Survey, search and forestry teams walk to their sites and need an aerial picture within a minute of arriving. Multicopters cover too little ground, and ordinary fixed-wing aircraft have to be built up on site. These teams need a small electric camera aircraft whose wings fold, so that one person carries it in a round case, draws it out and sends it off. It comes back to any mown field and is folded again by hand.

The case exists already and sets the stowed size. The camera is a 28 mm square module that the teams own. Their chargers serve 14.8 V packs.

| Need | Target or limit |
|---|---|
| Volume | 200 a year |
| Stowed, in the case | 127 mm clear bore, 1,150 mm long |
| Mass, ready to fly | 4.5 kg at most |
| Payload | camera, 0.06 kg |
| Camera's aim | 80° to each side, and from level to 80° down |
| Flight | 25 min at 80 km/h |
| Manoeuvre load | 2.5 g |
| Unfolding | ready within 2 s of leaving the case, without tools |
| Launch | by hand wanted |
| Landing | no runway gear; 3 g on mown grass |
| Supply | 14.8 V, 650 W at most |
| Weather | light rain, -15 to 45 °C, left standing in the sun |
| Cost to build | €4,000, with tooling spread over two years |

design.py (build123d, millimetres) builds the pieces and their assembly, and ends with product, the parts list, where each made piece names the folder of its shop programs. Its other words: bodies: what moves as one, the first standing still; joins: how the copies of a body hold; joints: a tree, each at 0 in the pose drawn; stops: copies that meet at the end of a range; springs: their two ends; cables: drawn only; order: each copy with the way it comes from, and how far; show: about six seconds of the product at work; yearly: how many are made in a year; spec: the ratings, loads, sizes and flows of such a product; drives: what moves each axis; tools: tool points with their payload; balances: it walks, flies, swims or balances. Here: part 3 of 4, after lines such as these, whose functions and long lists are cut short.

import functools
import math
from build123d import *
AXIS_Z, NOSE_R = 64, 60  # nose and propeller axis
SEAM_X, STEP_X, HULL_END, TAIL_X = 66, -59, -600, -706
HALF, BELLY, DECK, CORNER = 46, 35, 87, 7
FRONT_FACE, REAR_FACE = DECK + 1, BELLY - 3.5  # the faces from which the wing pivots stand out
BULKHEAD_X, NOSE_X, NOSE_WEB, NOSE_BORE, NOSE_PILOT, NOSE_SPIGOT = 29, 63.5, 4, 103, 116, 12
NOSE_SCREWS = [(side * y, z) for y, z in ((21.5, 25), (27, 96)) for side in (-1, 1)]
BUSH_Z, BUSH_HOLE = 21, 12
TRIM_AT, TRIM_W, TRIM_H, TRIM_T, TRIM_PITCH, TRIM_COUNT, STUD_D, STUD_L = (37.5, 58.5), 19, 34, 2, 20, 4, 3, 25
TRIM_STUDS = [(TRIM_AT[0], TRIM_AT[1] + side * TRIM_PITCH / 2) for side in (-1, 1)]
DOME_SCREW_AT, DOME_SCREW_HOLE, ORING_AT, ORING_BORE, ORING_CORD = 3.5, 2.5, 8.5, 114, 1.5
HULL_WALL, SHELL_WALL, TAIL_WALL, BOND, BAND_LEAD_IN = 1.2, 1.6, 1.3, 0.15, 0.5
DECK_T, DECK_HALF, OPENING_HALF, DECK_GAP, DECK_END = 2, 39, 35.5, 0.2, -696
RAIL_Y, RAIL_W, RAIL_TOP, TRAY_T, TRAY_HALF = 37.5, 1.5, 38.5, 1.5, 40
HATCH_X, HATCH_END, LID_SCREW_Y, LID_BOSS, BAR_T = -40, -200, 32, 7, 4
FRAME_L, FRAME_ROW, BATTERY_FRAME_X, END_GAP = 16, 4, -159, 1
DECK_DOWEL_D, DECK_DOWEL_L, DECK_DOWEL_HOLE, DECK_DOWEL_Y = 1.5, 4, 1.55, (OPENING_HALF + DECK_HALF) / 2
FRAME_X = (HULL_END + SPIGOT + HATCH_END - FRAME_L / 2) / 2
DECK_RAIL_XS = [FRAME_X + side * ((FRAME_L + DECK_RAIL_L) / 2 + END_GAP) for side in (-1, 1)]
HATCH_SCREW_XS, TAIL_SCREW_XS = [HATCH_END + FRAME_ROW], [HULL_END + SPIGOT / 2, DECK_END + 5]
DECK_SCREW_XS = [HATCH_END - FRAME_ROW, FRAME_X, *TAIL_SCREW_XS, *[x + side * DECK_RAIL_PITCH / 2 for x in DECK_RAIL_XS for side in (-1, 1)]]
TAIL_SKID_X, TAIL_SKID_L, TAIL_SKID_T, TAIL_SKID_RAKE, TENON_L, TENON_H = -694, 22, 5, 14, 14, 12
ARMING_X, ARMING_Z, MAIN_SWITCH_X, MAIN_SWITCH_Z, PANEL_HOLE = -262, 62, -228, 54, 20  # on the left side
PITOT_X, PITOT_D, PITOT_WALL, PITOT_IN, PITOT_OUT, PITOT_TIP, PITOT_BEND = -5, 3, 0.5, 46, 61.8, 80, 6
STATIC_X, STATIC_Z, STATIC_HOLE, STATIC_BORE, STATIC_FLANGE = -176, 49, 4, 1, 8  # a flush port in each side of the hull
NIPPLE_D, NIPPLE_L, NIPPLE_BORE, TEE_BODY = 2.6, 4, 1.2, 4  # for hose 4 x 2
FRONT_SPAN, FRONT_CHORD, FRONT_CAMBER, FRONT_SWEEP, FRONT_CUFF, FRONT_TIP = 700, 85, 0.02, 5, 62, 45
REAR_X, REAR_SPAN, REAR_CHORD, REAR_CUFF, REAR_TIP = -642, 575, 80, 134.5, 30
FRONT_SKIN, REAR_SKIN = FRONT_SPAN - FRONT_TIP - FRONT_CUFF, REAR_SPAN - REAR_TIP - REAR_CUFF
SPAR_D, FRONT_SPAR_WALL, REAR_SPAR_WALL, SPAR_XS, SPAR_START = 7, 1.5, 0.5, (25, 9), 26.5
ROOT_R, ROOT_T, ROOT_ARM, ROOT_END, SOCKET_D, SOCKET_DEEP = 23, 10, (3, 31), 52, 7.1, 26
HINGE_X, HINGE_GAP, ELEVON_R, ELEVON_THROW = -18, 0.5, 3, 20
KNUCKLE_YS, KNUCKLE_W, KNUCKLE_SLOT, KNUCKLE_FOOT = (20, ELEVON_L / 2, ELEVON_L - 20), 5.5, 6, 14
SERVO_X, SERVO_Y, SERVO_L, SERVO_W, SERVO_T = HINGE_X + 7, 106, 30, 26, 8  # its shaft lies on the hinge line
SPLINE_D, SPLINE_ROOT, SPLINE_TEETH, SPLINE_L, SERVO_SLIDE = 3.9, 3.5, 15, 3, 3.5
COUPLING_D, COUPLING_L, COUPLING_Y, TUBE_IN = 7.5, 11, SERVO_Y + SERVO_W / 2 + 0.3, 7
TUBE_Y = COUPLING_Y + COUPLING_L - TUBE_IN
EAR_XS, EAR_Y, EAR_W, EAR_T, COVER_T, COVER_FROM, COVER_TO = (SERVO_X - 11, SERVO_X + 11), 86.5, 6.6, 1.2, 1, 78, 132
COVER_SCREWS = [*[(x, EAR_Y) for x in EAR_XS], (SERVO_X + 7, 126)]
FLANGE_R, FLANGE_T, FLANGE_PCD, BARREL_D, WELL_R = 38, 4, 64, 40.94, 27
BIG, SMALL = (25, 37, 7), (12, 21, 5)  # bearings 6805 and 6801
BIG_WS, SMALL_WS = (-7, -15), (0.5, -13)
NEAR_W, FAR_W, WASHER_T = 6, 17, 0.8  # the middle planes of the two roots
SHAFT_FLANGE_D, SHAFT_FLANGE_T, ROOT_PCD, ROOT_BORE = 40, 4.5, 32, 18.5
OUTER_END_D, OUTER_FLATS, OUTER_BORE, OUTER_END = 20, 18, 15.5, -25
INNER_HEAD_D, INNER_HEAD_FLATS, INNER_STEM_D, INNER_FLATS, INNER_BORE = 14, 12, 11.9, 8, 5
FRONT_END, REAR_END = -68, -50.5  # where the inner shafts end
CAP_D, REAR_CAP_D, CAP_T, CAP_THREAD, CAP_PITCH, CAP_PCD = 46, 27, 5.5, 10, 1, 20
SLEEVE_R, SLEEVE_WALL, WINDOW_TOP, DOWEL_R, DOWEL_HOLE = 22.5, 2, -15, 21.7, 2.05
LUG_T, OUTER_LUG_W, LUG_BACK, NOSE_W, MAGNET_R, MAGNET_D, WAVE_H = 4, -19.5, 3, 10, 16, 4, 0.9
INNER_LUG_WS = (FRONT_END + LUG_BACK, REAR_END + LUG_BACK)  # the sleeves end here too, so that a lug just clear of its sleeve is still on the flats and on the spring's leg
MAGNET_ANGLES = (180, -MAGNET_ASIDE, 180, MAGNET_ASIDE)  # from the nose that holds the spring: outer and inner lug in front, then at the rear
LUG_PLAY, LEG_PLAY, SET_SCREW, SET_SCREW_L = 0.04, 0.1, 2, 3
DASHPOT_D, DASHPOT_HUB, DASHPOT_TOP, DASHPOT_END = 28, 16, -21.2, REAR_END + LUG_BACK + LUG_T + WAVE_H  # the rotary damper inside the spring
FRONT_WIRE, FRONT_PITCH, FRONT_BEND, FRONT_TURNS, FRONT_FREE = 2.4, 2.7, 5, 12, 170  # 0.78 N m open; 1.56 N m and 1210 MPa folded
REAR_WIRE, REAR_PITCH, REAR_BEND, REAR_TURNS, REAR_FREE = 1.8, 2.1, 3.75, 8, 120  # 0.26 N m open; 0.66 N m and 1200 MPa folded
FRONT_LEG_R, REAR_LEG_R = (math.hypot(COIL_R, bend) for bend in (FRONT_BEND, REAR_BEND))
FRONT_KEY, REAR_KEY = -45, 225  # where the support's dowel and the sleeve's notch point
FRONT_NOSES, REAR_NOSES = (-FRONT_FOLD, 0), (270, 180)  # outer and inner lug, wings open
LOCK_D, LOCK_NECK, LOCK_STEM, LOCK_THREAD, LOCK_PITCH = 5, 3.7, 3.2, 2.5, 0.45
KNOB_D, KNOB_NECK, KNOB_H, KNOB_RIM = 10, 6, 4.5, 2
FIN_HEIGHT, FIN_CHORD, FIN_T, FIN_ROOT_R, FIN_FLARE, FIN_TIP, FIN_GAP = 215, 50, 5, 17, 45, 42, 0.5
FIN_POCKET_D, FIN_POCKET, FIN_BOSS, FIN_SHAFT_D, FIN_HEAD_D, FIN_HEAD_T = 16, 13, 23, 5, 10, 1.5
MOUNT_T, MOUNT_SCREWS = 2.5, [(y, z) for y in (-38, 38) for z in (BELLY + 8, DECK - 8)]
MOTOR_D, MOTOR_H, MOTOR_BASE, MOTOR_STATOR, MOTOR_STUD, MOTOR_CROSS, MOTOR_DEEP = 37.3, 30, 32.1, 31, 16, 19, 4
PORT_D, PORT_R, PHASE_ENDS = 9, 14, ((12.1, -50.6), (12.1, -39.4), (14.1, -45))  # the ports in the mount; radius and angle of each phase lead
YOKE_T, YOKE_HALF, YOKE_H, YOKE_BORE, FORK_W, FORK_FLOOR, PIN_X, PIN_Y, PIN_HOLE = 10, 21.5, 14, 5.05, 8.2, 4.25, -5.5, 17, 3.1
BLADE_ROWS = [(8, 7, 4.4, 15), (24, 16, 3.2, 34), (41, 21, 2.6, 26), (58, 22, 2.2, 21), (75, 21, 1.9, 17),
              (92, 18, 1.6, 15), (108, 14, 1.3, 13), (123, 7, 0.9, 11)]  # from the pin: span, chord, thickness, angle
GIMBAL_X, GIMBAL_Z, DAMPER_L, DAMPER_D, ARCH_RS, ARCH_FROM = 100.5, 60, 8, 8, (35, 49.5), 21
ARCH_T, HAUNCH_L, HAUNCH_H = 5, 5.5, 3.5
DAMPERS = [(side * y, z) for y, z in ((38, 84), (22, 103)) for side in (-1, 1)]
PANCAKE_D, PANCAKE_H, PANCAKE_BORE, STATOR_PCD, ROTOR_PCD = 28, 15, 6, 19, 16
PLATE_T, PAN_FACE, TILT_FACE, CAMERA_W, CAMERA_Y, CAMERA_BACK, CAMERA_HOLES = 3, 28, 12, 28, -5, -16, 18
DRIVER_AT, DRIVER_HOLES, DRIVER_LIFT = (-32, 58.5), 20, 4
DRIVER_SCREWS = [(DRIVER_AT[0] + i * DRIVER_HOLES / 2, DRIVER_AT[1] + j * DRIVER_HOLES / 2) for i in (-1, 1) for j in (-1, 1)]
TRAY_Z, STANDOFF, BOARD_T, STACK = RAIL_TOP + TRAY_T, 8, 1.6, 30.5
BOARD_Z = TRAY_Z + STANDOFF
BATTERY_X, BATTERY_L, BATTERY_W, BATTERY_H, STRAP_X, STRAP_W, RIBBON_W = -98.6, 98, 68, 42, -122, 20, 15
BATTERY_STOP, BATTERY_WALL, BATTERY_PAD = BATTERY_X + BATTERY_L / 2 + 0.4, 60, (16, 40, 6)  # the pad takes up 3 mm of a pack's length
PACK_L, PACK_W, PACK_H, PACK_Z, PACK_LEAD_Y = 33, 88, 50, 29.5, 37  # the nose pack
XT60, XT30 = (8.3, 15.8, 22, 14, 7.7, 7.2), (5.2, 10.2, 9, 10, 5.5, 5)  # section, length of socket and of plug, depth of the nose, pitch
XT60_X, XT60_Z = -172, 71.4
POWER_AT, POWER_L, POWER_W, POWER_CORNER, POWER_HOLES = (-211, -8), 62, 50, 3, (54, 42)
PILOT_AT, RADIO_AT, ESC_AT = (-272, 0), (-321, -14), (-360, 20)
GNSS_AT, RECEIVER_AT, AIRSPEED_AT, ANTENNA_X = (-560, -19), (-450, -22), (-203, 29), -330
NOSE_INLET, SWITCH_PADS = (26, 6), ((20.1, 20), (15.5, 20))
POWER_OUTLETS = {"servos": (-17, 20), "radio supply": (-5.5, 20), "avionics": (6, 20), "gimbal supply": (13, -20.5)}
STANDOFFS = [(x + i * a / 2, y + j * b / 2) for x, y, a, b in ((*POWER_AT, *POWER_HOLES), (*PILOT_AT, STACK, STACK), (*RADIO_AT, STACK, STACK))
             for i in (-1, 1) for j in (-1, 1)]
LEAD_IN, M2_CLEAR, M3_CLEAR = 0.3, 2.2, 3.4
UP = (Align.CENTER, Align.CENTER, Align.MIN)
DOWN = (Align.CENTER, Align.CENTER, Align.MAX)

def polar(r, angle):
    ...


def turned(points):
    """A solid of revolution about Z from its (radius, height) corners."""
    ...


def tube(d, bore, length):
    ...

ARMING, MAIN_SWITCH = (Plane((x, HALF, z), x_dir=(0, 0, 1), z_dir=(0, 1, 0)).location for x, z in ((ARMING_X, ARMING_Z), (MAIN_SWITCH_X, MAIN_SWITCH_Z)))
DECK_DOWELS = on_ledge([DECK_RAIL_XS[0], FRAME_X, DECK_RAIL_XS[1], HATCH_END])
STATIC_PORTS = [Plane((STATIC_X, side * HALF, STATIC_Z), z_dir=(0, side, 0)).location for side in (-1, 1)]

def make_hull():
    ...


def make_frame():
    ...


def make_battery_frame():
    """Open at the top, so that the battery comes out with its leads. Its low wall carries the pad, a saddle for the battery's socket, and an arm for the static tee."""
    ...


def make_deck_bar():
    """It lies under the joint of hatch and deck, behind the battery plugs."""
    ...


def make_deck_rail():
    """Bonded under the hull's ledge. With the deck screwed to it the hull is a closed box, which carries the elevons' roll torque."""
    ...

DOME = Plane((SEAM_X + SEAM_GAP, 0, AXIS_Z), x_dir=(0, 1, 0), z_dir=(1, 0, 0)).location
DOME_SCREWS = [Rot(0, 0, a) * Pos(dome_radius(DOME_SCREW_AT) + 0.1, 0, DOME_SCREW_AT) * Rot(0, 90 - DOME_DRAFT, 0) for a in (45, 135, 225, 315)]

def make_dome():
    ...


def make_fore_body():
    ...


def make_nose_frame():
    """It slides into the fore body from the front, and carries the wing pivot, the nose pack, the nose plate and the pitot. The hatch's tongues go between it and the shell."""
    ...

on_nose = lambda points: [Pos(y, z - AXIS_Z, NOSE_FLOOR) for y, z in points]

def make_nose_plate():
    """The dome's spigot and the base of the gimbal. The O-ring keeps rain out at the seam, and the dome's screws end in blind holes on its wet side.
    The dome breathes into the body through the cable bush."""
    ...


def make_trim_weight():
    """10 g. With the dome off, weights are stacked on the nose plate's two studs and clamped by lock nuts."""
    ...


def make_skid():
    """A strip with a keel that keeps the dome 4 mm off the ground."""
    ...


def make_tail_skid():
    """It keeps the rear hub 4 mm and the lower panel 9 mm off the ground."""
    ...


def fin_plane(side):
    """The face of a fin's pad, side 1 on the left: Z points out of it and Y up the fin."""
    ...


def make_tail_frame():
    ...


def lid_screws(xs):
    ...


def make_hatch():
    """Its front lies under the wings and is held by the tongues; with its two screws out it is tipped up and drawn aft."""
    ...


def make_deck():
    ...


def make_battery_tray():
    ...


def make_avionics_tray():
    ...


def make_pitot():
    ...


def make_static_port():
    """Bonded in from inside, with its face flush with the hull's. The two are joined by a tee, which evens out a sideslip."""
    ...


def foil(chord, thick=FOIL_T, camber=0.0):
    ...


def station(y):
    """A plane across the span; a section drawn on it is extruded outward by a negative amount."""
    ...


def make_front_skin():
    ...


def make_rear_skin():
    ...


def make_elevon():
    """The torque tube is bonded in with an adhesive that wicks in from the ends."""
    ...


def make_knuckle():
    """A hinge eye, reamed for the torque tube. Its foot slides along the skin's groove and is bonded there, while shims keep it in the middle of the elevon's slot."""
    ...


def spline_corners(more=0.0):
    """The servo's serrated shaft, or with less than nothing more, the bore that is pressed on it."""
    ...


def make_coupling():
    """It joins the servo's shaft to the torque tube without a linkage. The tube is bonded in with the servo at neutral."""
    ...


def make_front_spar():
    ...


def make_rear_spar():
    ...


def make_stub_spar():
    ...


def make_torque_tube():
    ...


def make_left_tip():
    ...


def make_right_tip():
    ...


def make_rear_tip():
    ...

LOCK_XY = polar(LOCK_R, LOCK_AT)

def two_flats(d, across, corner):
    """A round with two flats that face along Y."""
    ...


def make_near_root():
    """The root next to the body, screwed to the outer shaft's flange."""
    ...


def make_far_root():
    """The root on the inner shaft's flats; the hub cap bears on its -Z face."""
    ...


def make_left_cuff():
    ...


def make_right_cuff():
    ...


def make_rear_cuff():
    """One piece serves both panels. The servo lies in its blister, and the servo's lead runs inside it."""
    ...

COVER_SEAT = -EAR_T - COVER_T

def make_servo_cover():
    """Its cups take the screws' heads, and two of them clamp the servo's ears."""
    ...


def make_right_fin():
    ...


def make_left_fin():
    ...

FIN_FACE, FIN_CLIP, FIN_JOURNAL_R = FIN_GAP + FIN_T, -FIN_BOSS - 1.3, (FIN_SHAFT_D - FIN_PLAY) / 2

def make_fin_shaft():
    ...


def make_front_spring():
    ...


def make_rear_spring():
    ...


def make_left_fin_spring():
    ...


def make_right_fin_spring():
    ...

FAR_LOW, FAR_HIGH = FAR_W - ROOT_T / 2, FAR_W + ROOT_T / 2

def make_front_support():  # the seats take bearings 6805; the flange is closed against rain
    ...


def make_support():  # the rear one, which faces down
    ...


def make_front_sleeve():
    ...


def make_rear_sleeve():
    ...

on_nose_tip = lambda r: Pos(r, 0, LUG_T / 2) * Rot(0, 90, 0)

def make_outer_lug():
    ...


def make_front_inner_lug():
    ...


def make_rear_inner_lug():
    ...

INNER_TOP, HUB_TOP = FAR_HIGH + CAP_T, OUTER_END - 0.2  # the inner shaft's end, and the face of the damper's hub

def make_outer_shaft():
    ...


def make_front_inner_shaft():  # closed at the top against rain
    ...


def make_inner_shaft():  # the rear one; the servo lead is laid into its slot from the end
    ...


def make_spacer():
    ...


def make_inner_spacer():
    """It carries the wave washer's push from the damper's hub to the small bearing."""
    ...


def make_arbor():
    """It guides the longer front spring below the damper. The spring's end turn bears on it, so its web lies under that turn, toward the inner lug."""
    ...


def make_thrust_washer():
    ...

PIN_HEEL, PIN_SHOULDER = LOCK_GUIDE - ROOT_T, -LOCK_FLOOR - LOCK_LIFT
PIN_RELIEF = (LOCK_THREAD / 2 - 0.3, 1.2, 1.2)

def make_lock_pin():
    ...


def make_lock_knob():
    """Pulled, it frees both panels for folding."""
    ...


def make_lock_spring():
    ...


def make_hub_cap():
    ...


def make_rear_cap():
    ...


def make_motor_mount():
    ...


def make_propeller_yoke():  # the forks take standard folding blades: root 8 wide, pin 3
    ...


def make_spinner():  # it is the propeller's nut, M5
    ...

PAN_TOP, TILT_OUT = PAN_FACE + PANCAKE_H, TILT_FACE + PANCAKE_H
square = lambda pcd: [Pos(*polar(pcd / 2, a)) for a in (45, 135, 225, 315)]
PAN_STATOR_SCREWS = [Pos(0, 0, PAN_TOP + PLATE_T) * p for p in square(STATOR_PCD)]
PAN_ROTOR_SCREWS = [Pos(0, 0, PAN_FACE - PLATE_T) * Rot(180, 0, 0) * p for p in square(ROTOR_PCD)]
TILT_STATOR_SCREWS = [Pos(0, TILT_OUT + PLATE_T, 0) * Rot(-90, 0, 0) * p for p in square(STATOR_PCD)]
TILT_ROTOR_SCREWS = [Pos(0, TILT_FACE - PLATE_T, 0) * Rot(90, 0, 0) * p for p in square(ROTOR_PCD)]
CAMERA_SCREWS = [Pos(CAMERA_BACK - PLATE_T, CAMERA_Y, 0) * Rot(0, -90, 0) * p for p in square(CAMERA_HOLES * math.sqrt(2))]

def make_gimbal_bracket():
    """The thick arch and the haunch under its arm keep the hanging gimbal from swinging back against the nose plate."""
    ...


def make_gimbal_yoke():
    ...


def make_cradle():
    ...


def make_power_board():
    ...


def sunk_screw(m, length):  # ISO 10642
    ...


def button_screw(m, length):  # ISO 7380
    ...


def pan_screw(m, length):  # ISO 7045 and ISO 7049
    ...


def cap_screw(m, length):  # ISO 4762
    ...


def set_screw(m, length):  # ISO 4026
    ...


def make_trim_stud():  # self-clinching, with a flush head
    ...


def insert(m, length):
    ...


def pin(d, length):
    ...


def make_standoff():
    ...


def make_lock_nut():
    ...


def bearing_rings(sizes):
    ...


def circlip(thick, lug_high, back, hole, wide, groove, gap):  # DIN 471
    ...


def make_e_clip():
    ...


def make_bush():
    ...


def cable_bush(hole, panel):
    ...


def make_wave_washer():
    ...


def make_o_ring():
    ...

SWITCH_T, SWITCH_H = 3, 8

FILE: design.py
def make_wing_switch():
    with BuildPart() as switch:
        Box(SLEEVE_R + SWITCH_T, 6, SWITCH_H, align=(Align.MIN, Align.CENTER, Align.CENTER))
        Cylinder(SLEEVE_R + 0.05, SWITCH_H, mode=Mode.SUBTRACT)
    return switch.part


SERVO_SHAFT = Pos(HINGE_X, COUPLING_Y) * Rot(-90, 0, 0)
SERVO_SOCKET = Pos(SERVO_X, SERVO_Y - SERVO_W / 2 + 4) * Rot(90, 0, 0) * Rot(0, 0, 90)


def make_servo_case():
    with BuildPart() as case:
        with Locations((SERVO_X, SERVO_Y)):
            Box(SERVO_L, SERVO_W, SERVO_T)
        fillet(case.edges().filter_by(Axis.Z), 1)
        with BuildSketch():
            with Locations(*[(x, EAR_Y - EAR_W / 2) for x in EAR_XS]):
                RectangleRounded(EAR_W, 12, 1, align=(Align.CENTER, Align.MIN))
            with Locations(*[(x, EAR_Y) for x in EAR_XS]):
                Circle(1.2, mode=Mode.SUBTRACT)
        extrude(amount=-EAR_T)
        with Locations(SERVO_SHAFT):
            Cylinder(2.53, 8, align=DOWN, mode=Mode.SUBTRACT)
        with Locations(SERVO_SOCKET):
            add(plug(SUPPLY), mode=Mode.SUBTRACT)
    return case.part


def make_servo_output():
    with BuildPart() as output:
        Cylinder(2.5, 7.95, align=DOWN)
        with BuildSketch():
            Polygon(*spline_corners(), align=None)
        extrude(amount=SPLINE_L)
    return output.part


def make_dashpot_case():
    """Its socket sits on the outer shaft's flats."""
    with BuildPart() as case:
        add(turned([(DASHPOT_HUB / 2 + 0.05, DASHPOT_TOP), (DASHPOT_D / 2 - 0.5, DASHPOT_TOP), (DASHPOT_D / 2, DASHPOT_TOP - 0.5), (DASHPOT_D / 2, DASHPOT_END + 0.5),
                    (DASHPOT_HUB / 2 + 0.05, DASHPOT_END + 0.5)]))
        with BuildSketch(Plane.XY.offset(OUTER_END)):
            add(two_flats(OUTER_END_D + 0.1, OUTER_FLATS + 0.1, 0.3))
        extrude(amount=DASHPOT_TOP - OUTER_END, mode=Mode.SUBTRACT)
    return case.part


def make_dashpot_rotor():
    """Its bore sits on the inner shaft's flats."""
    with BuildPart() as rotor:
        with BuildSketch(Plane.XY.offset(DASHPOT_END)):
            Circle(DASHPOT_HUB / 2)
            add(two_flats(INNER_STEM_D + 0.1, INNER_FLATS + 0.1, 0.3), mode=Mode.SUBTRACT)
        extrude(amount=HUB_TOP - DASHPOT_END)
    return rotor.part


def make_motor_base():
    with BuildPart() as base:
        with BuildSketch():
            Circle(MOTOR_BASE / 2)
            with PolarLocations(MOTOR_BASE / 2, 4, 45):
                Circle(MOTOR_BASE * 0.17, mode=Mode.SUBTRACT)
        extrude(amount=MOTOR_DEEP)
        Cylinder(MOTOR_STATOR * 0.2, MOTOR_H - 3, align=UP)
        with PolarLocations(MOTOR_CROSS / 2, 4):
            Hole(1.5)
        Hole(MOTOR_STATOR * 0.1 + 0.1)
    return base.part


def make_motor_windings():
    with BuildPart() as stator:
        with Locations((0, 0, (MOTOR_DEEP + MOTOR_H - 2.6) / 2)):
            Cylinder(MOTOR_STATOR / 2, 15)
            Cylinder(MOTOR_STATOR / 2 - 1, MOTOR_H - 3.4 - MOTOR_DEEP)
            Cylinder(MOTOR_STATOR * 0.2, MOTOR_H, mode=Mode.SUBTRACT)
            with PolarLocations(MOTOR_STATOR * 0.42, 12):
                Box(MOTOR_STATOR * 0.3, MOTOR_STATOR * 0.04, MOTOR_H, mode=Mode.SUBTRACT)
    return stator.part


def make_motor_bell():
    rim, gap, shaft = MOTOR_D / 2, MOTOR_STATOR / 2 + 0.25, MOTOR_STATOR * 0.1
    with BuildPart() as bell:
        add(turned([(0, 0.5), (shaft, 0.5), (shaft, MOTOR_H - 2.5), (gap, MOTOR_H - 2.5), (gap, MOTOR_DEEP + 0.5), (rim, MOTOR_DEEP + 0.5), (rim, MOTOR_H - 1.6), (rim - 0.6, MOTOR_H - 1),
                    (7, MOTOR_H - 1), (7, MOTOR_H), (2.5, MOTOR_H), (2.5, MOTOR_H + MOTOR_STUD - 0.5), (2, MOTOR_H + MOTOR_STUD), (0, MOTOR_H + MOTOR_STUD)]))
        with BuildSketch(Plane.XY.offset(MOTOR_H - 2.5)):
            with PolarLocations(11.3, 6, 30):
                RectangleRounded(7.4, 6.4, 1.2)
        extrude(amount=1.5, mode=Mode.SUBTRACT)
    return bell.part


def make_blade():
    """Drawn open: the pin along Z, the span along +Y. The heel stops it open, the flank folded."""
    stop = FORK_FLOOR - 0.03
    with BuildPart() as blade:
        for span, chord, thick, angle in BLADE_ROWS:
            with BuildSketch(station(span)):
                with Locations((-0.5, 0)):
                    add(foil(chord, thick), rotation=angle - 90)
        loft()
        with BuildSketch():
            Circle(4)
            Polygon((-stop, 0), (3.4, 0), (2.4, 11), (-3.2, 11), (-stop, 5), align=None)
            Polygon((0, 0), (0, -stop), (4.2, -stop), (4, 0), align=None)
            Circle(1.55, mode=Mode.SUBTRACT)
        extrude(amount=4, both=True)
    return blade.part


def make_pancake_stator():
    rim, bore = PANCAKE_D / 2, PANCAKE_BORE / 2 + 1.05
    with BuildPart() as stator:
        add(turned([(bore, 0), (rim, 0), (rim, 4.5), (rim - 2.5, 4.5), (rim - 2.5, 10), (bore, 10)]))
        with Locations(*square(STATOR_PCD)):
            Cylinder(1, 4, align=UP, mode=Mode.SUBTRACT)
    return stator.part


def make_pancake_rotor():
    rim, bore = PANCAKE_D / 2, PANCAKE_BORE / 2
    with BuildPart() as rotor:
        add(turned([(bore, 0.5), (bore + 1, 0.5), (bore + 1, 10.1), (rim - 2.2, 10.1), (rim - 2.2, 5), (rim, 5), (rim, PANCAKE_H - 1), (rim - 1, PANCAKE_H), (bore, PANCAKE_H)]))
        with Locations((0, 0, PANCAKE_H)):
            with Locations(*square(ROTOR_PCD)):
                Hole(1, 4)
    return rotor.part

def make_camera():
    with BuildPart() as camera:
        with Locations((CAMERA_BACK, CAMERA_Y, 0)):
            Box(22, CAMERA_W - 0.4, CAMERA_W - 0.4, align=(Align.MIN, Align.CENTER, Align.CENTER))
        fillet(camera.edges().filter_by(Axis.X), 3)
        with Locations(Pos(0, CAMERA_Y) * Plane.YZ.location):
            add(turned([(0, 6), (7, 6), (7, 11), (9, 11), (9, 19), (7.5, 19), (7.5, 17.5), (0, 18.3)]))
        with Locations(*CAMERA_SCREWS):
            Cylinder(1, PLATE_T + 4, align=DOWN, mode=Mode.SUBTRACT)
    return camera.part


def make_damper():
    return turned([(0, -4), (1.5, -4), (1.5, 0), (DAMPER_D / 2, 0), (DAMPER_D / 2, 1), (DAMPER_D / 2 - 0.6, DAMPER_L / 2), (DAMPER_D / 2, DAMPER_L - 1),
                   (DAMPER_D / 2, DAMPER_L), (1.5, DAMPER_L), (1.5, DAMPER_L - 4), (0, DAMPER_L - 4)])


# Keyed plugs: thickness, width and height. A socket is the plug that it takes, and its place.
SIGNAL, WIDE, SUPPLY = (3, 5.4, 5), (3, 10.4, 5), (4.1, 8.2, 7.5)
TWO_WAY, FOUR_WAY = (4.1, 5.7, 7.5), (4.1, 10.7, 7.5)
# JST XH with two ways for 6 V, three for 5 V and four for 14.8 V, so that no lead fits an outlet of another voltage
OUTLET_PLUGS = {"servos": TWO_WAY, "radio supply": SUPPLY, "avionics": SUPPLY, "gimbal supply": FOUR_WAY}
PILOT_SOCKETS = {name: (size, Rot(0, 0, side) * Pos(22.5, along)) for side, row in (
    (0, (("gimbal", SIGNAL), ("avionics", SUPPLY), ("servos", TWO_WAY))), (90, (("airspeed", SIGNAL), ("front switches", SIGNAL), ("throttle", SIGNAL))),
    (180, (("left servo", SUPPLY), ("rear switches", SIGNAL), ("radio", SIGNAL))), (270, (("right servo", SUPPLY), ("gnss", WIDE), ("receiver", SIGNAL))))
    for along, (name, size) in zip((-13, 0, 13), row)}
RADIO_SOCKETS = {"radio": (SIGNAL, Pos(15.2, 7.5)), "radio supply": (SUPPLY, Pos(15.2, -2)), "video": (SIGNAL, Rot(0, 0, 270) * Pos(15.2, 7.5))}
DRIVER_SOCKETS = {"gimbal supply": (SUPPLY, Pos(-15, 6.5)), "gimbal": (WIDE, Pos(-15, -6)), "camera": (WIDE, Pos(15, 6.2)), "tilt": (WIDE, Pos(15, -6.2)), "pan": (WIDE, Rot(0, 0, 90) * Pos(10.5, 0))}
OUTLETS = {name: (OUTLET_PLUGS[name], Pos(*at) * Rot(0, 0, 90)) for name, at in POWER_OUTLETS.items()}
GNSS_SOCKET, SMALL_SOCKET = (WIDE, Pos(14, 0)), (SIGNAL, Pos(8, 0))
PITOT_NIPPLE, STATIC_NIPPLE = (Pos(-9, 0, STATIC_Z - TRAY_Z - below) * Rot(0, -90, 0) for below in (5, 0))


@functools.cache
def plug(size):
    a, b = size[0] / 2, size[1] / 2
    with BuildPart() as part:
        with BuildSketch():
            Polygon((-a, -b), (a - 0.8, -b), (a, 0.8 - b), (a, b - 0.8), (a - 0.8, b), (-a, b), align=None)
        extrude(amount=size[2])
    return part.part


def socket(size):
    with BuildPart() as part:
        Box(size[0] + 1.6, size[1] + 1.6, size[2] - 1, align=UP)
        with Locations((0, 0, 1)):
            add(plug(size), mode=Mode.SUBTRACT)
    return part.part


def module(size, holes, hole_d, sockets, can):
    """A bought board with its shielding can and upright keyed sockets."""
    with BuildPart() as part:
        with BuildSketch():
            RectangleRounded(*size, 2)
            if holes:
                with GridLocations(holes, holes, 2, 2):
                    Circle(hole_d / 2, mode=Mode.SUBTRACT)
        extrude(amount=BOARD_T)
        with Locations((*can[3:], BOARD_T)):
            Box(*can[:3], align=UP)
        for kind, place in sockets:
            with Locations(Pos(0, 0, BOARD_T) * place):
                add(socket(kind))
    return part.part


def make_autopilot():  # the standard 30.5 mm stack pattern
    return module((52, 52), STACK, 3.2, PILOT_SOCKETS.values(), (22, 22, 5, 0, 0))


def make_radio():
    return module((37, 37), STACK, 3.2, RADIO_SOCKETS.values(), (26, 22, 8, -3, 0))


def make_gimbal_driver():
    return module((36, 27), DRIVER_HOLES, 2.2, DRIVER_SOCKETS.values(), (11, 11, 2, 0, 0))


def make_gnss():
    return module((34, 28), 0, 0, [GNSS_SOCKET], (25, 25, 7, -3, 0))


def make_receiver():
    return module((22, 13), 0, 0, [SMALL_SOCKET], (13, 10, 3, -3, 0))


def make_airspeed_sensor():
    with BuildPart() as sensor:
        add(module((22, 16), 0, 0, [SMALL_SOCKET], (12, 12, 10, -3, 0)))
        with Locations(PITOT_NIPPLE, STATIC_NIPPLE):
            add(tube(NIPPLE_D, NIPPLE_BORE, NIPPLE_L))
    return sensor.part


TEE_ARM, TEE_ARMS = TEE_BODY / 2 + NIPPLE_L, [Rot(90, 0, 0), Rot(-90, 0, 0), Rot(0, -90, 0)]  # to the right port, the left port and the sensor


def make_static_tee():
    with BuildPart() as tee:
        Box(TEE_BODY, TEE_BODY, TEE_BODY)
        with Locations(*TEE_ARMS):
            Cylinder(NIPPLE_D / 2, TEE_ARM, align=UP)
        with Locations(*TEE_ARMS):
            Cylinder(NIPPLE_BORE / 2, TEE_ARM, align=UP, mode=Mode.SUBTRACT)
    return tee.part


def block(length, width, height, radius):
    with BuildPart() as part:
        Box(length, width, height, align=UP)
        fillet(part.edges().filter_by(Axis.Z), radius)
    return part.part


ESC_L, ESC_W, ESC_H, BULLET_L, PHASE_PITCH = 58, 28, 10, 10, 7
PHASE_SOCKETS = [Pos(-ESC_L / 2, k * PHASE_PITCH, ESC_H / 2) * Rot(0, -90, 0) for k in (-1, 0, 1)]


def make_phase_plug():
    return turned([(0, -7), (1.4, -7), (1.75, -6.5), (1.75, 0), (2.5, 0), (2.5, BULLET_L), (0, BULLET_L)])


def make_speed_controller():
    with BuildPart() as esc:
        add(block(ESC_L, ESC_W, ESC_H + 3, 2))
        with Locations((0, 0, ESC_H)):
            with GridLocations(0, 4, 1, 6):
                Box(ESC_L, 2.6, 3, align=UP, mode=Mode.SUBTRACT)
        with Locations(*PHASE_SOCKETS):
            Hole(1.75, 7.5)
    return esc.part


def make_strap():
    with BuildPart() as strap:
        with BuildSketch(Plane.YZ):
            with Locations((0, (RAIL_TOP + TRAY_Z + BATTERY_H) / 2)):
                RectangleRounded(BATTERY_W + 2.4, BATTERY_H + TRAY_T + 2.4, 1.2)
                Rectangle(BATTERY_W, BATTERY_H + TRAY_T, mode=Mode.SUBTRACT)
        extrude(amount=STRAP_W / 2, both=True)
    return strap.part


def make_ribbon():
    """Stuck down both sides of the battery; its tab lies flat on top."""
    side, top, t = BATTERY_W / 2, BATTERY_H, 0.4
    with BuildPart() as ribbon:
        with BuildSketch(Plane.YZ):
            Polygon((side, 10), (side + t, 10), (side + t, top + t), (2, top + t), (2, top + 2 * t), (side - 2, top + 2 * t), (side - 2, top + 3 * t), (0, top + 3 * t), (0, top + t),
                    (-side - t, top + t), (-side - t, 10), (-side, 10), (-side, top), (side, top), align=None)
        extrude(amount=RIBBON_W / 2, both=True)
    return ribbon.part


def xt_outline(size, inside=0.0):
    """The keyed outline of an XT plug."""
    a, b = size[0] / 2 - inside, size[1] / 2 - inside
    with BuildSketch() as sketch:
        Polygon((-a, -b), (a, -b), (a, b - a / 2), (a / 2, b), (-a / 2, b), (-a, b - a / 2), align=None)
    return sketch.sketch


def xt_socket(size):
    """It is open at z = 0."""
    with BuildPart() as part:
        extrude(xt_outline(size), amount=-size[2])
        extrude(xt_outline(size, 0.8), amount=-size[4], mode=Mode.SUBTRACT)
    return part.part


def xt_plug(size):
    with BuildPart() as part:
        extrude(xt_outline(size, 0.8), amount=-size[4])
        extrude(xt_outline(size), amount=size[3])
    return part.part


def make_pack_socket():
    with BuildPart() as part:
        add(xt_socket(XT30))
        with Locations((0, 0, -XT30[2])):
            with GridLocations(0, XT30[5], 1, 2):
                Cylinder(0.8, BOARD_T + 1, align=DOWN)
    return part.part


ARMING_DEEP, ARMING_PLUG = 16, (*XT60[:3], 7, *XT60[4:])


def make_arming_socket():
    """It goes in from inside, with its leads on, and its flange is bonded to the hull's wall."""
    body, flange = PANEL_HOLE / 2 - 0.1, -HULL_WALL - 0.05
    with BuildPart() as part:
        add(turned([(0, 0), (body, 0), (body, flange), (12.5, flange), (12.5, flange - 1.5), (body, flange - 1.5), (body, -ARMING_DEEP), (0, -ARMING_DEEP)]))
        extrude(xt_outline(XT60, 0.8), amount=-XT60[4], mode=Mode.SUBTRACT)
    return part.part


ROCKER_R, ROCKER_TIP, ROCKER_DEEP, TAB_L, TAB_PITCH = 8.3, 10, 14, 8, 7


def make_switch_body():
    body, catch = PANEL_HOLE / 2 - 0.15, -HULL_WALL - 0.05
    with BuildPart() as part:
        add(turned([(0, 2), (10.7, 2), (11.5, 1), (11.5, 0), (body, 0), (body, -ROCKER_DEEP), (0, -ROCKER_DEEP)]))
        with BuildSketch(Plane.XZ):  # sprung wings
            for side in (-1, 1):
                Polygon(*[(side * r, z) for r, z in ((body - 1, catch), (body - 1, 1 - ROCKER_DEEP), (body - 0.4, 1 - ROCKER_DEEP), (body + 0.5, catch))][::side], align=None)
        extrude(amount=2, both=True)
        Sphere(ROCKER_R + 0.05, mode=Mode.SUBTRACT)
        with Locations((0, 0, -ROCKER_DEEP)):
            with GridLocations(0, TAB_PITCH, 1, 2):
                Box(4.8, 0.8, TAB_L, align=DOWN)
    return part.part


def make_switch_rocker():
    with BuildPart() as rocker:
        Sphere(ROCKER_R)
        for angle, align in ((2 * ROCKER_TIP, Align.MIN), (0, Align.MAX)):
            with Locations(Pos(0, 0, 1.8) * Rot(angle, 0, 0)):
                Box(3 * ROCKER_R, 3 * ROCKER_R, 2 * ROCKER_R, align=(Align.CENTER, align, Align.MIN), mode=Mode.SUBTRACT)
    return rocker.part


# ---------------------------------------------------------------- places

FLIP = Rot(180, 0, 0)
ALONG_SPAN = Rot(-90, 0, 0)
FRONT_UNIT, REAR_UNIT = Pos(0, 0, FRONT_FACE), Pos(REAR_X, 0, REAR_FACE) * FLIP
UNITS = (FRONT_UNIT, REAR_UNIT)
NOSES = (FRONT_NOSES, REAR_NOSES)
SUPPORTS = [unit * Rot(0, 0, key - REAR_KEY) for unit, key in zip(UNITS, (FRONT_KEY, REAR_KEY))]
SLEEVES = [unit * Rot(0, 0, key) for unit, key in zip(UNITS, (FRONT_KEY, REAR_KEY))]
OUTERS, INNER_LUGS = ([unit * Rot(0, 0, noses[k]) for unit, noses in zip(UNITS, NOSES)] for k in (0, 1))
INNERS = [FRONT_UNIT * Rot(0, 0, 180 - FRONT_SWEEP), REAR_UNIT * Rot(0, 0, 180)]
LUGS = [place for outer, inner, w in zip(OUTERS, INNER_LUGS, INNER_LUG_WS) for place in (outer * Pos(0, 0, OUTER_LUG_W), inner * Pos(0, 0, w))]
SWITCHES = [place * Pos(0, 0, LUG_T / 2) * Rot(0, 0, angle) for place, angle in zip(LUGS, MAGNET_ANGLES)]
COILS = [place * Pos(0, 0, (OUTER_LUG_W + w + LUG_T) / 2) for place, w in zip(INNER_LUGS, INNER_LUG_WS)]
LEG_SCREWS = [place * on_nose_tip(r + wire / 2 + SET_SCREW_L) for place, r, wire in zip(LUGS[::2], (FRONT_LEG_R, REAR_LEG_R), (FRONT_WIRE, REAR_WIRE))]
FRONT_LEFT, FRONT_RIGHT = FRONT_UNIT * Pos(0, 0, NEAR_W) * Rot(0, 0, FRONT_SWEEP), FRONT_UNIT * Pos(0, 0, FAR_W) * Rot(0, 0, -FRONT_SWEEP)
REAR_RIGHT, REAR_LEFT = REAR_UNIT * Pos(0, 0, NEAR_W), REAR_UNIT * Pos(0, 0, FAR_W) * FLIP
REARS, FARS = (REAR_RIGHT, REAR_LEFT), (FRONT_RIGHT * FLIP, REAR_LEFT)
LOCKS = [place * Pos(*LOCK_XY, -ROOT_T / 2) * FLIP for place in FARS]
RIGHT_FIN, LEFT_FIN = FINS = [fin_plane(side).location for side in (-1, 1)]
FIN_COIL = Pos(0, 0, (FIN_GAP - FIN_POCKET) / 2) * Rot(0, 0, -90)
TAIL = Plane((TAIL_X - MOUNT_T, 0, 0), x_dir=(0, 1, 0), z_dir=(1, 0, 0)).location
MOTOR = Plane((TAIL_X - MOUNT_T, 0, AXIS_Z), x_dir=(0, 1, 0), z_dir=(-1, 0, 0)).location
PROPELLER = Pos(TAIL_X - MOUNT_T - MOTOR_H, 0, AXIS_Z)
BLADE_PINS = [PROPELLER * Rot(turn, 0, 0) * Pos(PIN_X, PIN_Y) for turn in (0, 180)]
GIMBAL = Pos(GIMBAL_X, 0, GIMBAL_Z)
PAN_MOTOR, TILT_MOTOR = GIMBAL * Pos(0, 0, PAN_TOP) * FLIP, GIMBAL * Pos(0, TILT_OUT, 0) * Rot(90, 0, 0)
FORWARD = Rot(0, 90, 0)
POWER, PILOT, RADIO = (Pos(*at, BOARD_Z) for at in (POWER_AT, PILOT_AT, RADIO_AT))
DRIVER = Plane((NOSE_X + NOSE_WEB + DRIVER_LIFT, *DRIVER_AT), x_dir=(0, 0, 1), z_dir=(1, 0, 0)).location
BATTERY_JOINT, PACK_JOINT = Pos(XT60_X, 0, XT60_Z) * Rot(90, 0, 0), POWER * Pos(*NOSE_INLET, BOARD_T + XT30[2])
FLOOR_Z, ANTENNA_Z = BELLY + HULL_WALL, 70
ESC, AIRSPEED = Pos(*ESC_AT, TRAY_Z), Pos(*AIRSPEED_AT, TRAY_Z) * Rot(0, 0, 180)
TEE = Pos(STATIC_X, AIRSPEED_AT[1], STATIC_Z)
GNSS, RECEIVER = (Pos(*at, FLOOR_Z) for at in (GNSS_AT, RECEIVER_AT))
SOCKETS = {(board, name): (size, place * at) for board, place, sockets in (
    ("pilot", PILOT, PILOT_SOCKETS), ("radio", RADIO, RADIO_SOCKETS), ("power", POWER, OUTLETS), ("driver", DRIVER, DRIVER_SOCKETS),
    ("gnss", GNSS, {"gnss": GNSS_SOCKET}), ("receiver", RECEIVER, {"receiver": SMALL_SOCKET}), ("airspeed", AIRSPEED, {"airspeed": SMALL_SOCKET})) for name, (size, at) in sockets.items()}
plug_places = lambda kind: [place * Pos(0, 0, BOARD_T + 1) for size, place in SOCKETS.values() if size == kind]
LID_SCREWS = lid_screws(HATCH_SCREW_XS + DECK_SCREW_XS)

if __name__ == "__main__":
    deck_rail, standoff, board_screw, outlet, phase_plug = make_deck_rail(), make_standoff(), button_screw(3, 5), socket(SUPPLY), make_phase_plug()
    small_insert, small_screw, tapping_screw = insert(2, 4), sunk_screw(2, 6), pan_screw(2.2, 6.5)
    insert_m3, insert_m4, mount_screw, support_screw, root_screw = insert(3, 5), insert(4, 6), button_screw(3, 6), sunk_screw(4, 10), sunk_screw(3, 10)
    outer_shaft, spacer, inner_spacer, dashpot_case, dashpot_rotor = make_outer_shaft(), make_spacer(), make_inner_spacer(), make_dashpot_case(), make_dashpot_rotor()
    (big_inner, big_outer), (small_inner, small_outer) = bearing_rings(BIG), bearing_rings(SMALL)
    outer_lug, switch, magnet, dowel, leg_screw = make_outer_lug(), make_wing_switch(), pin(MAGNET_D, 2), pin(2, 6), set_screw(SET_SCREW, SET_SCREW_L)
    lock_pin, lock_knob, lock_spring = make_lock_pin(), make_lock_knob(), make_lock_spring()
    shim, outer_clip, inner_clip = tube(28, 20, 0.5), circlip(1.2, 4, 2.6, 2, 4, 19, 3.6), circlip(1, 3.3, 1.8, 1.7, 3.4, 11.5, 3.3)
    near_root, far_root, washer, wave_washer = make_near_root(), make_far_root(), make_thrust_washer(), make_wave_washer()
    front_skin, front_spar = make_front_skin(), make_front_spar()
    rear_cuff, rear_skin, rear_tip, rear_spar, stub_spar = make_rear_cuff(), make_rear_skin(), make_rear_tip(), make_rear_spar(), make_stub_spar()
    elevon, knuckle, torque_tube, coupling = make_elevon(), make_knuckle(), make_torque_tube(), make_coupling()
    servo_case, servo_output, servo_cover = make_servo_case(), make_servo_output(), make_servo_cover()
    fin_shaft, bush, e_clip = make_fin_shaft(), make_bush(), make_e_clip()
    blade, blade_screw, lock_nut = make_blade(), cap_screw(3, 20), make_lock_nut()
    stator, rotor, damper = make_pancake_stator(), make_pancake_rotor(), make_damper()
    dome_screw, nose_screw, driver_screw, driver_spacer = pan_screw(2, 5), button_screw(3, 8), pan_screw(2, 8), tube(4, M2_CLEAR, DRIVER_LIFT)
    trim_stud, trim_weight, deck_dowel, static_port = make_trim_stud(), make_trim_weight(), pin(DECK_DOWEL_D, DECK_DOWEL_L), make_static_port()
    assembly = Compound(children=[
        Location() * make_hull(),  # Hull-1
        Location() * make_fore_body(),  # Fore body-1
        Location() * make_nose_frame(),  # Nose frame-1
        Location() * make_tail_frame(),  # Tail frame-1
        Pos(FRAME_X, 0, 0) * make_frame(),  # Frame-1
        Pos(BATTERY_FRAME_X, 0, 0) * make_battery_frame(),  # Battery frame-1
        *[Pos(x, 0, 0) * Rot(0, 0, turn) * deck_rail for x in DECK_RAIL_XS for turn in (180, 0)],  # Deck rail
        Pos(HATCH_END, 0, 0) * make_deck_bar(),  # Deck bar-1
        *[place * Pos(0, 0, -DECK_DOWEL_L - BOND) * deck_dowel for place in DECK_DOWELS],  # Deck dowel
        Location() * make_skid(),  # Skid-1
        Pos(TAIL_SKID_X, 0, 0) * make_tail_skid(),  # Tail skid-1
        Pos(0, 0, DECK) * make_hatch(),  # Hatch-1
        Pos(0, 0, DECK) * make_deck(),  # Deck-1
        *[Pos(x, y, DECK - DECK_T) * small_insert for x, y in LID_SCREWS],  # Small insert
        *[Pos(x, y, DECK) * small_screw for x, y in LID_SCREWS],  # Lid screw
        DOME * make_nose_plate(),  # Nose plate-1
        *[DOME * place * Pos(0, 0, -NOSE_WEB) * insert_m3 for place in on_nose(NOSE_SCREWS)],  # Nose insert
        *[DOME * place * nose_screw for place in on_nose(NOSE_SCREWS)],  # Nose screw
        DOME * on_nose([(0, BUSH_Z)])[0] * cable_bush(BUSH_HOLE, NOSE_WEB),  # Nose bush-1
        *[DOME * place * Pos(0, 0, -NOSE_WEB) * trim_stud for place in on_nose(TRIM_STUDS)],  # Trim stud
        *[DOME * on_nose([TRIM_AT])[0] * Pos(0, 0, k * TRIM_T) * trim_weight for k in range(TRIM_COUNT)],  # Trim weight
        *[DOME * place * Pos(0, 0, TRIM_COUNT * TRIM_T) * lock_nut for place in on_nose(TRIM_STUDS)],  # Trim nut
        DOME * make_dome(),  # Dome-1
        DOME * Pos(0, 0, ORING_AT) * make_o_ring(),  # Dome seal-1
        *[DOME * place * dome_screw for place in DOME_SCREWS],  # Dome screw
        Pos(PITOT_X, 0, AXIS_Z) * make_pitot(),  # Pitot-1
        *[place * static_port for place in STATIC_PORTS],  # Static port
        TEE * make_static_tee(),  # Static tee-1

        Pos(0, 0, TRAY_Z) * make_battery_tray(),  # Battery tray-1
        Pos(BATTERY_X, 0, TRAY_Z) * block(BATTERY_L, BATTERY_W, BATTERY_H, 4),  # Battery-1
        Pos(BULKHEAD_X, 0, PACK_Z + PACK_H / 2) * FORWARD * block(PACK_H, PACK_W, PACK_L, 4),  # Nose pack-1
        Pos(NOSE_X, 0, PACK_Z + PACK_H / 2) * FORWARD * FLIP * block(30, 36, 2, 2),  # Foam pad-1
        Pos(STRAP_X, 0, 0) * make_strap(),  # Strap-1
        Pos(BATTERY_X, 0, TRAY_Z) * make_ribbon(),  # Pull ribbon-1
        Pos(BATTERY_FRAME_X + FRAME_L / 2 - 1, 0, BATTERY_WALL - 9) * FORWARD * block(*BATTERY_PAD, 2),  # Battery pad-1
        Pos(0, 0, TRAY_Z) * make_avionics_tray(),  # Avionics tray-1
        *[Pos(x, y, TRAY_Z) * standoff for x, y in STANDOFFS],  # Standoff
        *[Pos(x, y, RAIL_TOP) * FLIP * board_screw for x, y in STANDOFFS],  # Tray screw
        *[Pos(x, y, BOARD_Z + BOARD_T) * board_screw for x, y in STANDOFFS],  # Board screw
        POWER * make_power_board(),  # Power board-1
        PACK_JOINT * make_pack_socket(),  # Pack socket-1
        PACK_JOINT * xt_plug(XT30),  # Pack plug-1
        *[POWER * Pos(0, 0, BOARD_T) * place * outlet for size, place in OUTLETS.values() if size == SUPPLY],  # Supply socket
        POWER * Pos(0, 0, BOARD_T) * OUTLETS["servos"][1] * socket(TWO_WAY),  # Two-way socket-1
        POWER * Pos(0, 0, BOARD_T) * OUTLETS["gimbal supply"][1] * socket(FOUR_WAY),  # Four-way socket-1
        BATTERY_JOINT * xt_socket(XT60),  # Battery socket-1
        BATTERY_JOINT * xt_plug(XT60),  # Battery plug-1
        PILOT * make_autopilot(),  # Autopilot-1
        RADIO * make_radio(),  # Radio-1
        GNSS * make_gnss(),  # Satellite receiver-1
        RECEIVER * make_receiver(),  # Command receiver-1
        AIRSPEED * make_airspeed_sensor(),  # Airspeed sensor-1
        Pos(ANTENNA_X, HULL_WALL - HALF, ANTENNA_Z) * ALONG_SPAN * block(80, 14, 1, 2),  # Antenna-1
        DRIVER * make_gimbal_driver(),  # Gimbal driver-1
        *[DOME * place * driver_spacer for place in on_nose(DRIVER_SCREWS)],  # Driver spacer
        *[DOME * place * Pos(0, 0, DRIVER_LIFT + BOARD_T) * driver_screw for place in on_nose(DRIVER_SCREWS)],  # Driver screw
        *[place * plug(SIGNAL) for place in plug_places(SIGNAL)],  # Signal plug
        *[place * plug(WIDE) for place in plug_places(WIDE)],  # Wide plug
        *[place * plug(SUPPLY) for place in plug_places(SUPPLY)],  # Supply plug
        *[place * plug(TWO_WAY) for place in plug_places(TWO_WAY)],  # Two-way plug
        *[place * plug(FOUR_WAY) for place in plug_places(FOUR_WAY)],  # Four-way plug
        ESC * make_speed_controller(),  # Speed controller-1
        *[ESC * place * phase_plug for place in PHASE_SOCKETS],  # Phase plug
        ARMING * make_arming_socket(),  # Arming socket-1
        ARMING * xt_plug(ARMING_PLUG),  # Arming plug-1
        MAIN_SWITCH * make_switch_body(),  # Main switch-1
        MAIN_SWITCH * make_switch_rocker(),  # Main switch rocker-1

        SUPPORTS[0] * make_front_support(),  # Front support-1
        SUPPORTS[1] * make_support(),  # Support-1
        *[place * at * Pos(0, 0, -FLANGE_T) * insert_m4 for place in UNITS for at in square(FLANGE_PCD)],  # Support insert
        *[place * at * support_screw for place in UNITS for at in square(FLANGE_PCD)],  # Support screw
        *[place * Pos(DOWEL_R, 0, -FLANGE_T - 2.5) * dowel for place in SLEEVES],  # Dowel
        SLEEVES[0] * make_front_sleeve(),  # Front sleeve-1
        SLEEVES[1] * make_rear_sleeve(),  # Rear sleeve-1
        *[place * switch for place in SWITCHES],  # Wing switch
        *[place * Pos(0, 0, w) * big_outer for place in UNITS for w in BIG_WS],  # Big bearing outer ring
        *[place * Pos(0, 0, w) * big_inner for place in UNITS for w in BIG_WS],  # Big bearing inner ring
        *[place * Pos(0, 0, w) * small_outer for place in UNITS for w in SMALL_WS],  # Small bearing outer ring
        *[place * Pos(0, 0, w) * small_inner for place in UNITS for w in SMALL_WS],  # Small bearing inner ring
        *[place * outer_shaft for place in OUTERS],  # Outer shaft
        INNERS[0] * make_front_inner_shaft(),  # Front inner shaft-1
        INNERS[1] * make_inner_shaft(),  # Inner shaft-1
        *[place * Pos(0, 0, SMALL_WS[1] + SMALL[2]) * spacer for place in UNITS],  # Spacer
        *[place * Pos(0, 0, HUB_TOP) * inner_spacer for place in UNITS],  # Inner spacer
        OUTERS[0] * dashpot_case,  # Front damper case-1
        INNERS[0] * dashpot_rotor,  # Front damper rotor-1
        OUTERS[1] * dashpot_case,  # Rear damper case-1
        INNERS[1] * dashpot_rotor,  # Rear damper rotor-1
        FRONT_UNIT * make_arbor(),  # Arbor-1
        *[place * Pos(0, 0, OUTER_LUG_W + LUG_T) * shim for place in UNITS],  # Shim
        *[place * Pos(0, 0, LUG_T) * wave_washer for place in LUGS[1::2]],  # Wave washer
        *[place * outer_lug for place in LUGS[::2]],  # Outer lug
        LUGS[1] * make_front_inner_lug(),  # Front inner lug-1
        LUGS[3] * make_rear_inner_lug(),  # Rear inner lug-1
        *[place * Pos(MAGNET_R, 0, -1) * magnet for place in SWITCHES],  # Magnet
        *[place * Pos(0, 0, -1.25) * Rot(0, 0, 90) * outer_clip for place in LUGS[::2]],  # Outer circlip
        *[place * Pos(0, 0, -1.05) * Rot(0, 0, 90) * inner_clip for place in LUGS[1::2]],  # Inner circlip
        COILS[0] * make_front_spring(),  # Front spring-1
        COILS[1] * make_rear_spring(),  # Rear spring-1
        *[place * leg_screw for place in LEG_SCREWS],  # Leg screw
        *[place * near_root for place in (FRONT_LEFT, REAR_RIGHT)],  # Near root
        *[place * Pos(0, 0, ROOT_T / 2) * at * root_screw for place in (FRONT_LEFT, REAR_RIGHT) for at in square(ROOT_PCD)],  # Root screw
        *[place * Pos(0, 0, NEAR_W + ROOT_T / 2) * washer for place in UNITS],  # Thrust washer
        *[place * far_root for place in FARS],  # Far root
        *[place * lock_pin for place in LOCKS],  # Lock pin
        *[place * lock_knob for place in LOCKS],  # Lock knob
        *[place * Pos(0, 0, PIN_HEEL) * lock_spring for place in LOCKS],  # Lock spring
        FRONT_UNIT * Pos(0, 0, FAR_HIGH) * make_hub_cap(),  # Hub cap-1
        REAR_UNIT * Pos(0, 0, FAR_HIGH) * make_rear_cap(),  # Rear cap-1
        INNERS[1] * Pos(0, 0, REAR_END) * tube(INNER_BORE - 0.05, INNER_BORE - 1, FAR_W - 2 - REAR_END),  # Lead liner-1

        FRONT_LEFT * make_left_cuff(),  # Left cuff-1
        FRONT_RIGHT * make_right_cuff(),  # Right cuff-1
        FRONT_LEFT * Pos(0, FRONT_CUFF) * front_skin,  # Front skin-1
        FRONT_RIGHT * Pos(0, -FRONT_CUFF - FRONT_SKIN) * front_skin,  # Front skin-2
        FRONT_LEFT * Pos(0, FRONT_SPAN - FRONT_TIP) * make_left_tip(),  # Left tip-1
        FRONT_RIGHT * Pos(0, FRONT_TIP - FRONT_SPAN) * make_right_tip(),  # Right tip-1
        *[place * Pos(x, SPAR_START) * ALONG_SPAN * front_spar for place in (FRONT_LEFT, FRONT_RIGHT * FLIP) for x in SPAR_XS],  # Front spar
        *[place * rear_cuff for place in REARS],  # Rear cuff
        *[place * Pos(0, REAR_CUFF) * rear_skin for place in REARS],  # Rear skin
        *[place * Pos(0, REAR_SPAN - REAR_TIP) * rear_tip for place in REARS],  # Rear tip
        *[place * Pos(SPAR_XS[0], SPAR_START) * ALONG_SPAN * rear_spar for place in REARS],  # Rear spar
        *[place * Pos(SPAR_XS[1], SPAR_START) * ALONG_SPAN * stub_spar for place in REARS],  # Stub spar

        *[place * Pos(HINGE_X, REAR_CUFF) * elevon for place in REARS],  # Elevon
        *[place * Pos(HINGE_X, REAR_CUFF + y) * knuckle for place in REARS for y in KNUCKLE_YS],  # Knuckle
        *[place * Pos(HINGE_X, TUBE_Y) * ALONG_SPAN * torque_tube for place in REARS],  # Torque tube
        *[place * SERVO_SHAFT * coupling for place in REARS],  # Coupling
        *[place * servo_case for place in REARS],  # Servo case
        *[place * SERVO_SHAFT * servo_output for place in REARS],  # Servo output
        *[place * SERVO_SOCKET * plug(SUPPLY) for place in REARS],  # Servo plug
        *[place * servo_cover for place in REARS],  # Servo cover
        *[place * Pos(x, y, COVER_SEAT) * FLIP * tapping_screw for place in REARS for x, y in COVER_SCREWS],  # Servo screw

        RIGHT_FIN * make_right_fin(),  # Right fin-1
        LEFT_FIN * make_left_fin(),  # Left fin-1
        RIGHT_FIN * FIN_COIL * make_right_fin_spring(),  # Right fin spring-1
        LEFT_FIN * FIN_COIL * make_left_fin_spring(),  # Left fin spring-1
        *[place * fin_shaft for place in FINS],  # Fin shaft
        *[place * at * bush for place in FINS for at in (Pos(0, 0, -FIN_POCKET), Pos(0, 0, -FIN_BOSS) * FLIP)],  # Fin bush
        *[place * Pos(0, 0, FIN_CLIP - 0.72) * Rot(0, 0, turn) * e_clip for place, turn in zip(FINS, (0, 180))],  # Fin clip

        TAIL * make_motor_mount(),  # Motor mount-1
        *[TAIL * Pos(y, z, MOUNT_T) * FLIP * insert_m3 for y, z in MOUNT_SCREWS],  # Mount insert
        *[TAIL * Pos(y, z) * FLIP * mount_screw for y, z in MOUNT_SCREWS],  # Mount screw
        MOTOR * Pos(*polar(PORT_R, -45), -MOUNT_T) * FLIP * cable_bush(PORT_D, MOUNT_T),  # Cable bush-1
        MOTOR * make_motor_base(),  # Motor base-1
        MOTOR * make_motor_windings(),  # Motor windings-1
        MOTOR * make_motor_bell(),  # Motor bell-1
        *[MOTOR * Pos(*polar(MOTOR_CROSS / 2, angle), -MOUNT_T) * FLIP * mount_screw for angle in (0, 90, 180, 270)],  # Motor screw
        PROPELLER * make_propeller_yoke(),  # Propeller yoke-1
        MOTOR * Pos(0, 0, MOTOR_H + YOKE_T) * make_spinner(),  # Spinner-1
        *[place * Rot(0, 0, 90) * blade for place in BLADE_PINS],  # Blade
        *[place * Pos(0, 0, YOKE_H / 2) * blade_screw for place in BLADE_PINS],  # Blade screw
        *[place * Pos(0, 0, -YOKE_H / 2) * FLIP * lock_nut for place in BLADE_PINS],  # Blade nut

        *[DOME * place * damper for place in on_nose(DAMPERS)],  # Damper
        *[DOME * place * Pos(0, 0, DAMPER_L + ARCH_T) * nose_screw for place in on_nose(DAMPERS)],  # Bracket screw
        GIMBAL * make_gimbal_bracket(),  # Gimbal bracket-1
        GIMBAL * make_gimbal_yoke(),  # Gimbal yoke-1
        GIMBAL * make_cradle(),  # Cradle-1
        GIMBAL * make_camera(),  # Camera-1
        *[place * stator for place in (PAN_MOTOR, TILT_MOTOR)],  # Gimbal stator
        *[place * rotor for place in (PAN_MOTOR, TILT_MOTOR)],  # Gimbal rotor
        *[GIMBAL * place * small_screw for place in PAN_STATOR_SCREWS + PAN_ROTOR_SCREWS + TILT_STATOR_SCREWS + TILT_ROTOR_SCREWS + CAMERA_SCREWS],  # Gimbal screw
    ])


# ---------------------------------------------------------------- product


def at(place, x=0, y=0, z=0):
    return [round(v, 3) for v in (place * Pos(x, y, z)).position]


def way(place, x, y, z):
    return [round(b - a, 4) for a, b in zip(place.position, (place * Pos(x, y, z)).position)]


def copies(name, first, last=None):
    return [f"{name}-{k}" for k in range(first, (last or first) + 1)]


def made(material, finish, *names, **more):
    return {name: {"folder": name.lower().replace(" ", "_"), "material": material, "finish": finish, **more} for name in names}


def standard(size, *names, **more):
    return {name: {"bought": size, **more} for name in names}


def unit(name, material, finish, grams, threads=None):
    return {"bought": name, "material": material, "finish": finish, "grams": grams, **({"threads": threads} if threads else {})}


def thread(d, pitch, start, end, male=False):
    return {"male": male, "d": d, "pitch": pitch, "from": start, "to": end}


BODY_PAINT, DECK_PAINT, WING_PAINT, ROOT_PAINT, FIN_PAINT = "#2a2b28 paint", "#73777c paint", "#3d4749 paint", "#727884 paint", "#b9b9b4 paint"
OUTRUNNER = "brushless outrunner motor 3115, 900 KV, shaft 5"
PANCAKE = "brushless gimbal motor 28 x 15, hollow shaft, with magnetic encoder, 12 to 17 V 0.5 A, 0.04 N m"
SERVO = "thin wing servo 30 x 26 x 8, metal gears 300:1, ball-raced output with 15-tooth spline, three-way socket, 6 V 1 A, 0.45 N m"
FRONT_DASHPOT, REAR_DASHPOT = (f"sealed silicone rotary damper 28 x 21, hollow shaft, {torque} N m at 20 rpm" for torque in (0.4, 0.15))
ROCKER = "round rocker switch, hole 20, on-off, 6 A"
CAP_SEAT = thread(CAP_THREAD, CAP_PITCH, [0, 0, FAR_HIGH + 1.3], [0, 0, INNER_TOP], True)

PIECES = {
    **made("ABS", BODY_PAINT, "Hull"),
    **made("PC-ABS", BODY_PAINT, "Fore body"),
    **made("PA12", BODY_PAINT, "Tail frame"),
    **made("PC", "#2b2e33 smoked plastic", "Dome"),  # smoked, and clear to the camera
    **made("phenolic laminate", DECK_PAINT, "Deck"),
    **made("phenolic laminate", "#85888f paint", "Hatch"),
    **made("phenolic laminate", "#a89a62 plastic", "Battery tray", "Avionics tray"),
    **made("PA12", "grey plastic", "Frame", "Battery frame", "Deck bar", "Deck rail", "Skid", "Arbor", "Inner spacer"),
    **made("PA12", "black plastic", "Nose frame", "Tail skid", "Knuckle", "Servo cover", "Gimbal bracket", "Gimbal yoke", "Cradle"),
    **made("PC", WING_PAINT, "Front skin"),
    **made("ABS", WING_PAINT, "Rear skin", "Elevon"),
    **made("PA12", WING_PAINT, "Left tip", "Right tip", "Rear tip", "Rear cuff"),
    **made("PA12", ROOT_PAINT, "Left cuff", "Right cuff"),
    **made("PA12", FIN_PAINT, "Left fin", "Right fin"),
    **made("aluminium 7075-T6", "aluminium", "Front spar", "Rear spar", "Stub spar", "Torque tube"),
    **made("aluminium 7075-T6", "grey anodised", "Near root", "Far root", "Outer shaft", "Outer lug", "Front inner lug", "Rear inner lug", "Propeller yoke"),
    **made("aluminium 7075-T6", "grey anodised", "Front inner shaft", "Inner shaft", threads=[CAP_SEAT]),
    **made("aluminium 6061-T6", "dark grey anodised", "Hub cap", "Rear cap", threads=[thread(CAP_THREAD, CAP_PITCH, [0, 0, 0], [0, 0, CAP_T])]),
    **made("aluminium 6061-T6", "grey anodised", "Front support", "Support", "Front sleeve", "Rear sleeve", "Spinner", "Motor mount"),
    **made("aluminium 6061-T6", "black anodised", "Nose plate", "Static port"),
    **made("aluminium 6061-T6", "black anodised", "Lock knob", threads=[thread(LOCK_THREAD, LOCK_PITCH, [0, 0, 0], [0, 0, KNOB_H])]),
    **made("aluminium 6061-T6", "aluminium", "Spacer", "Coupling"),
    **made("stainless steel 304", "stainless steel", "Pitot", "Lock spring"),
    **made("stainless steel 303", "stainless steel", "Fin shaft"),
    **made("stainless steel 303", "stainless steel", "Lock pin", threads=[thread(LOCK_THREAD, LOCK_PITCH, [0, 0, PIN_RELIEF[1]], [0, 0, KNOB_H], True)]),
    **made("spring steel", "phosphated steel", "Front spring", "Rear spring", "Left fin spring", "Right fin spring"),
    **made("steel DC01", "zinc steel", "Trim weight"),
    **made("acetal (POM)", "white plastic", "Thrust washer"),
    **made("FR4", "green", "Power board"),
    **standard("INSERT M2x4", "Small insert"),
    **standard("INSERT M3x5", "Mount insert", "Nose insert"),
    **standard("INSERT M4x6", "Support insert"),
    **standard("ISO10642 M2x6", "Lid screw", "Gimbal screw"),
    **standard("ISO10642 M3x10", "Root screw"),
    **standard("ISO10642 M4x10", "Support screw"),
    **standard("ISO7380 M3x5", "Tray screw", "Board screw"),
    **standard("ISO7380 M3x6", "Mount screw", "Motor screw"),
    **standard("ISO7380 M3x8", "Nose screw", "Bracket screw"),
    **standard("ISO7045 M2x5", "Dome screw"),
    **standard("ISO7045 M2x8", "Driver screw"),
    **standard("TAPPING 2.2x6.5", "Servo screw"),
    **standard("ISO4762 M3x20", "Blade screw"),
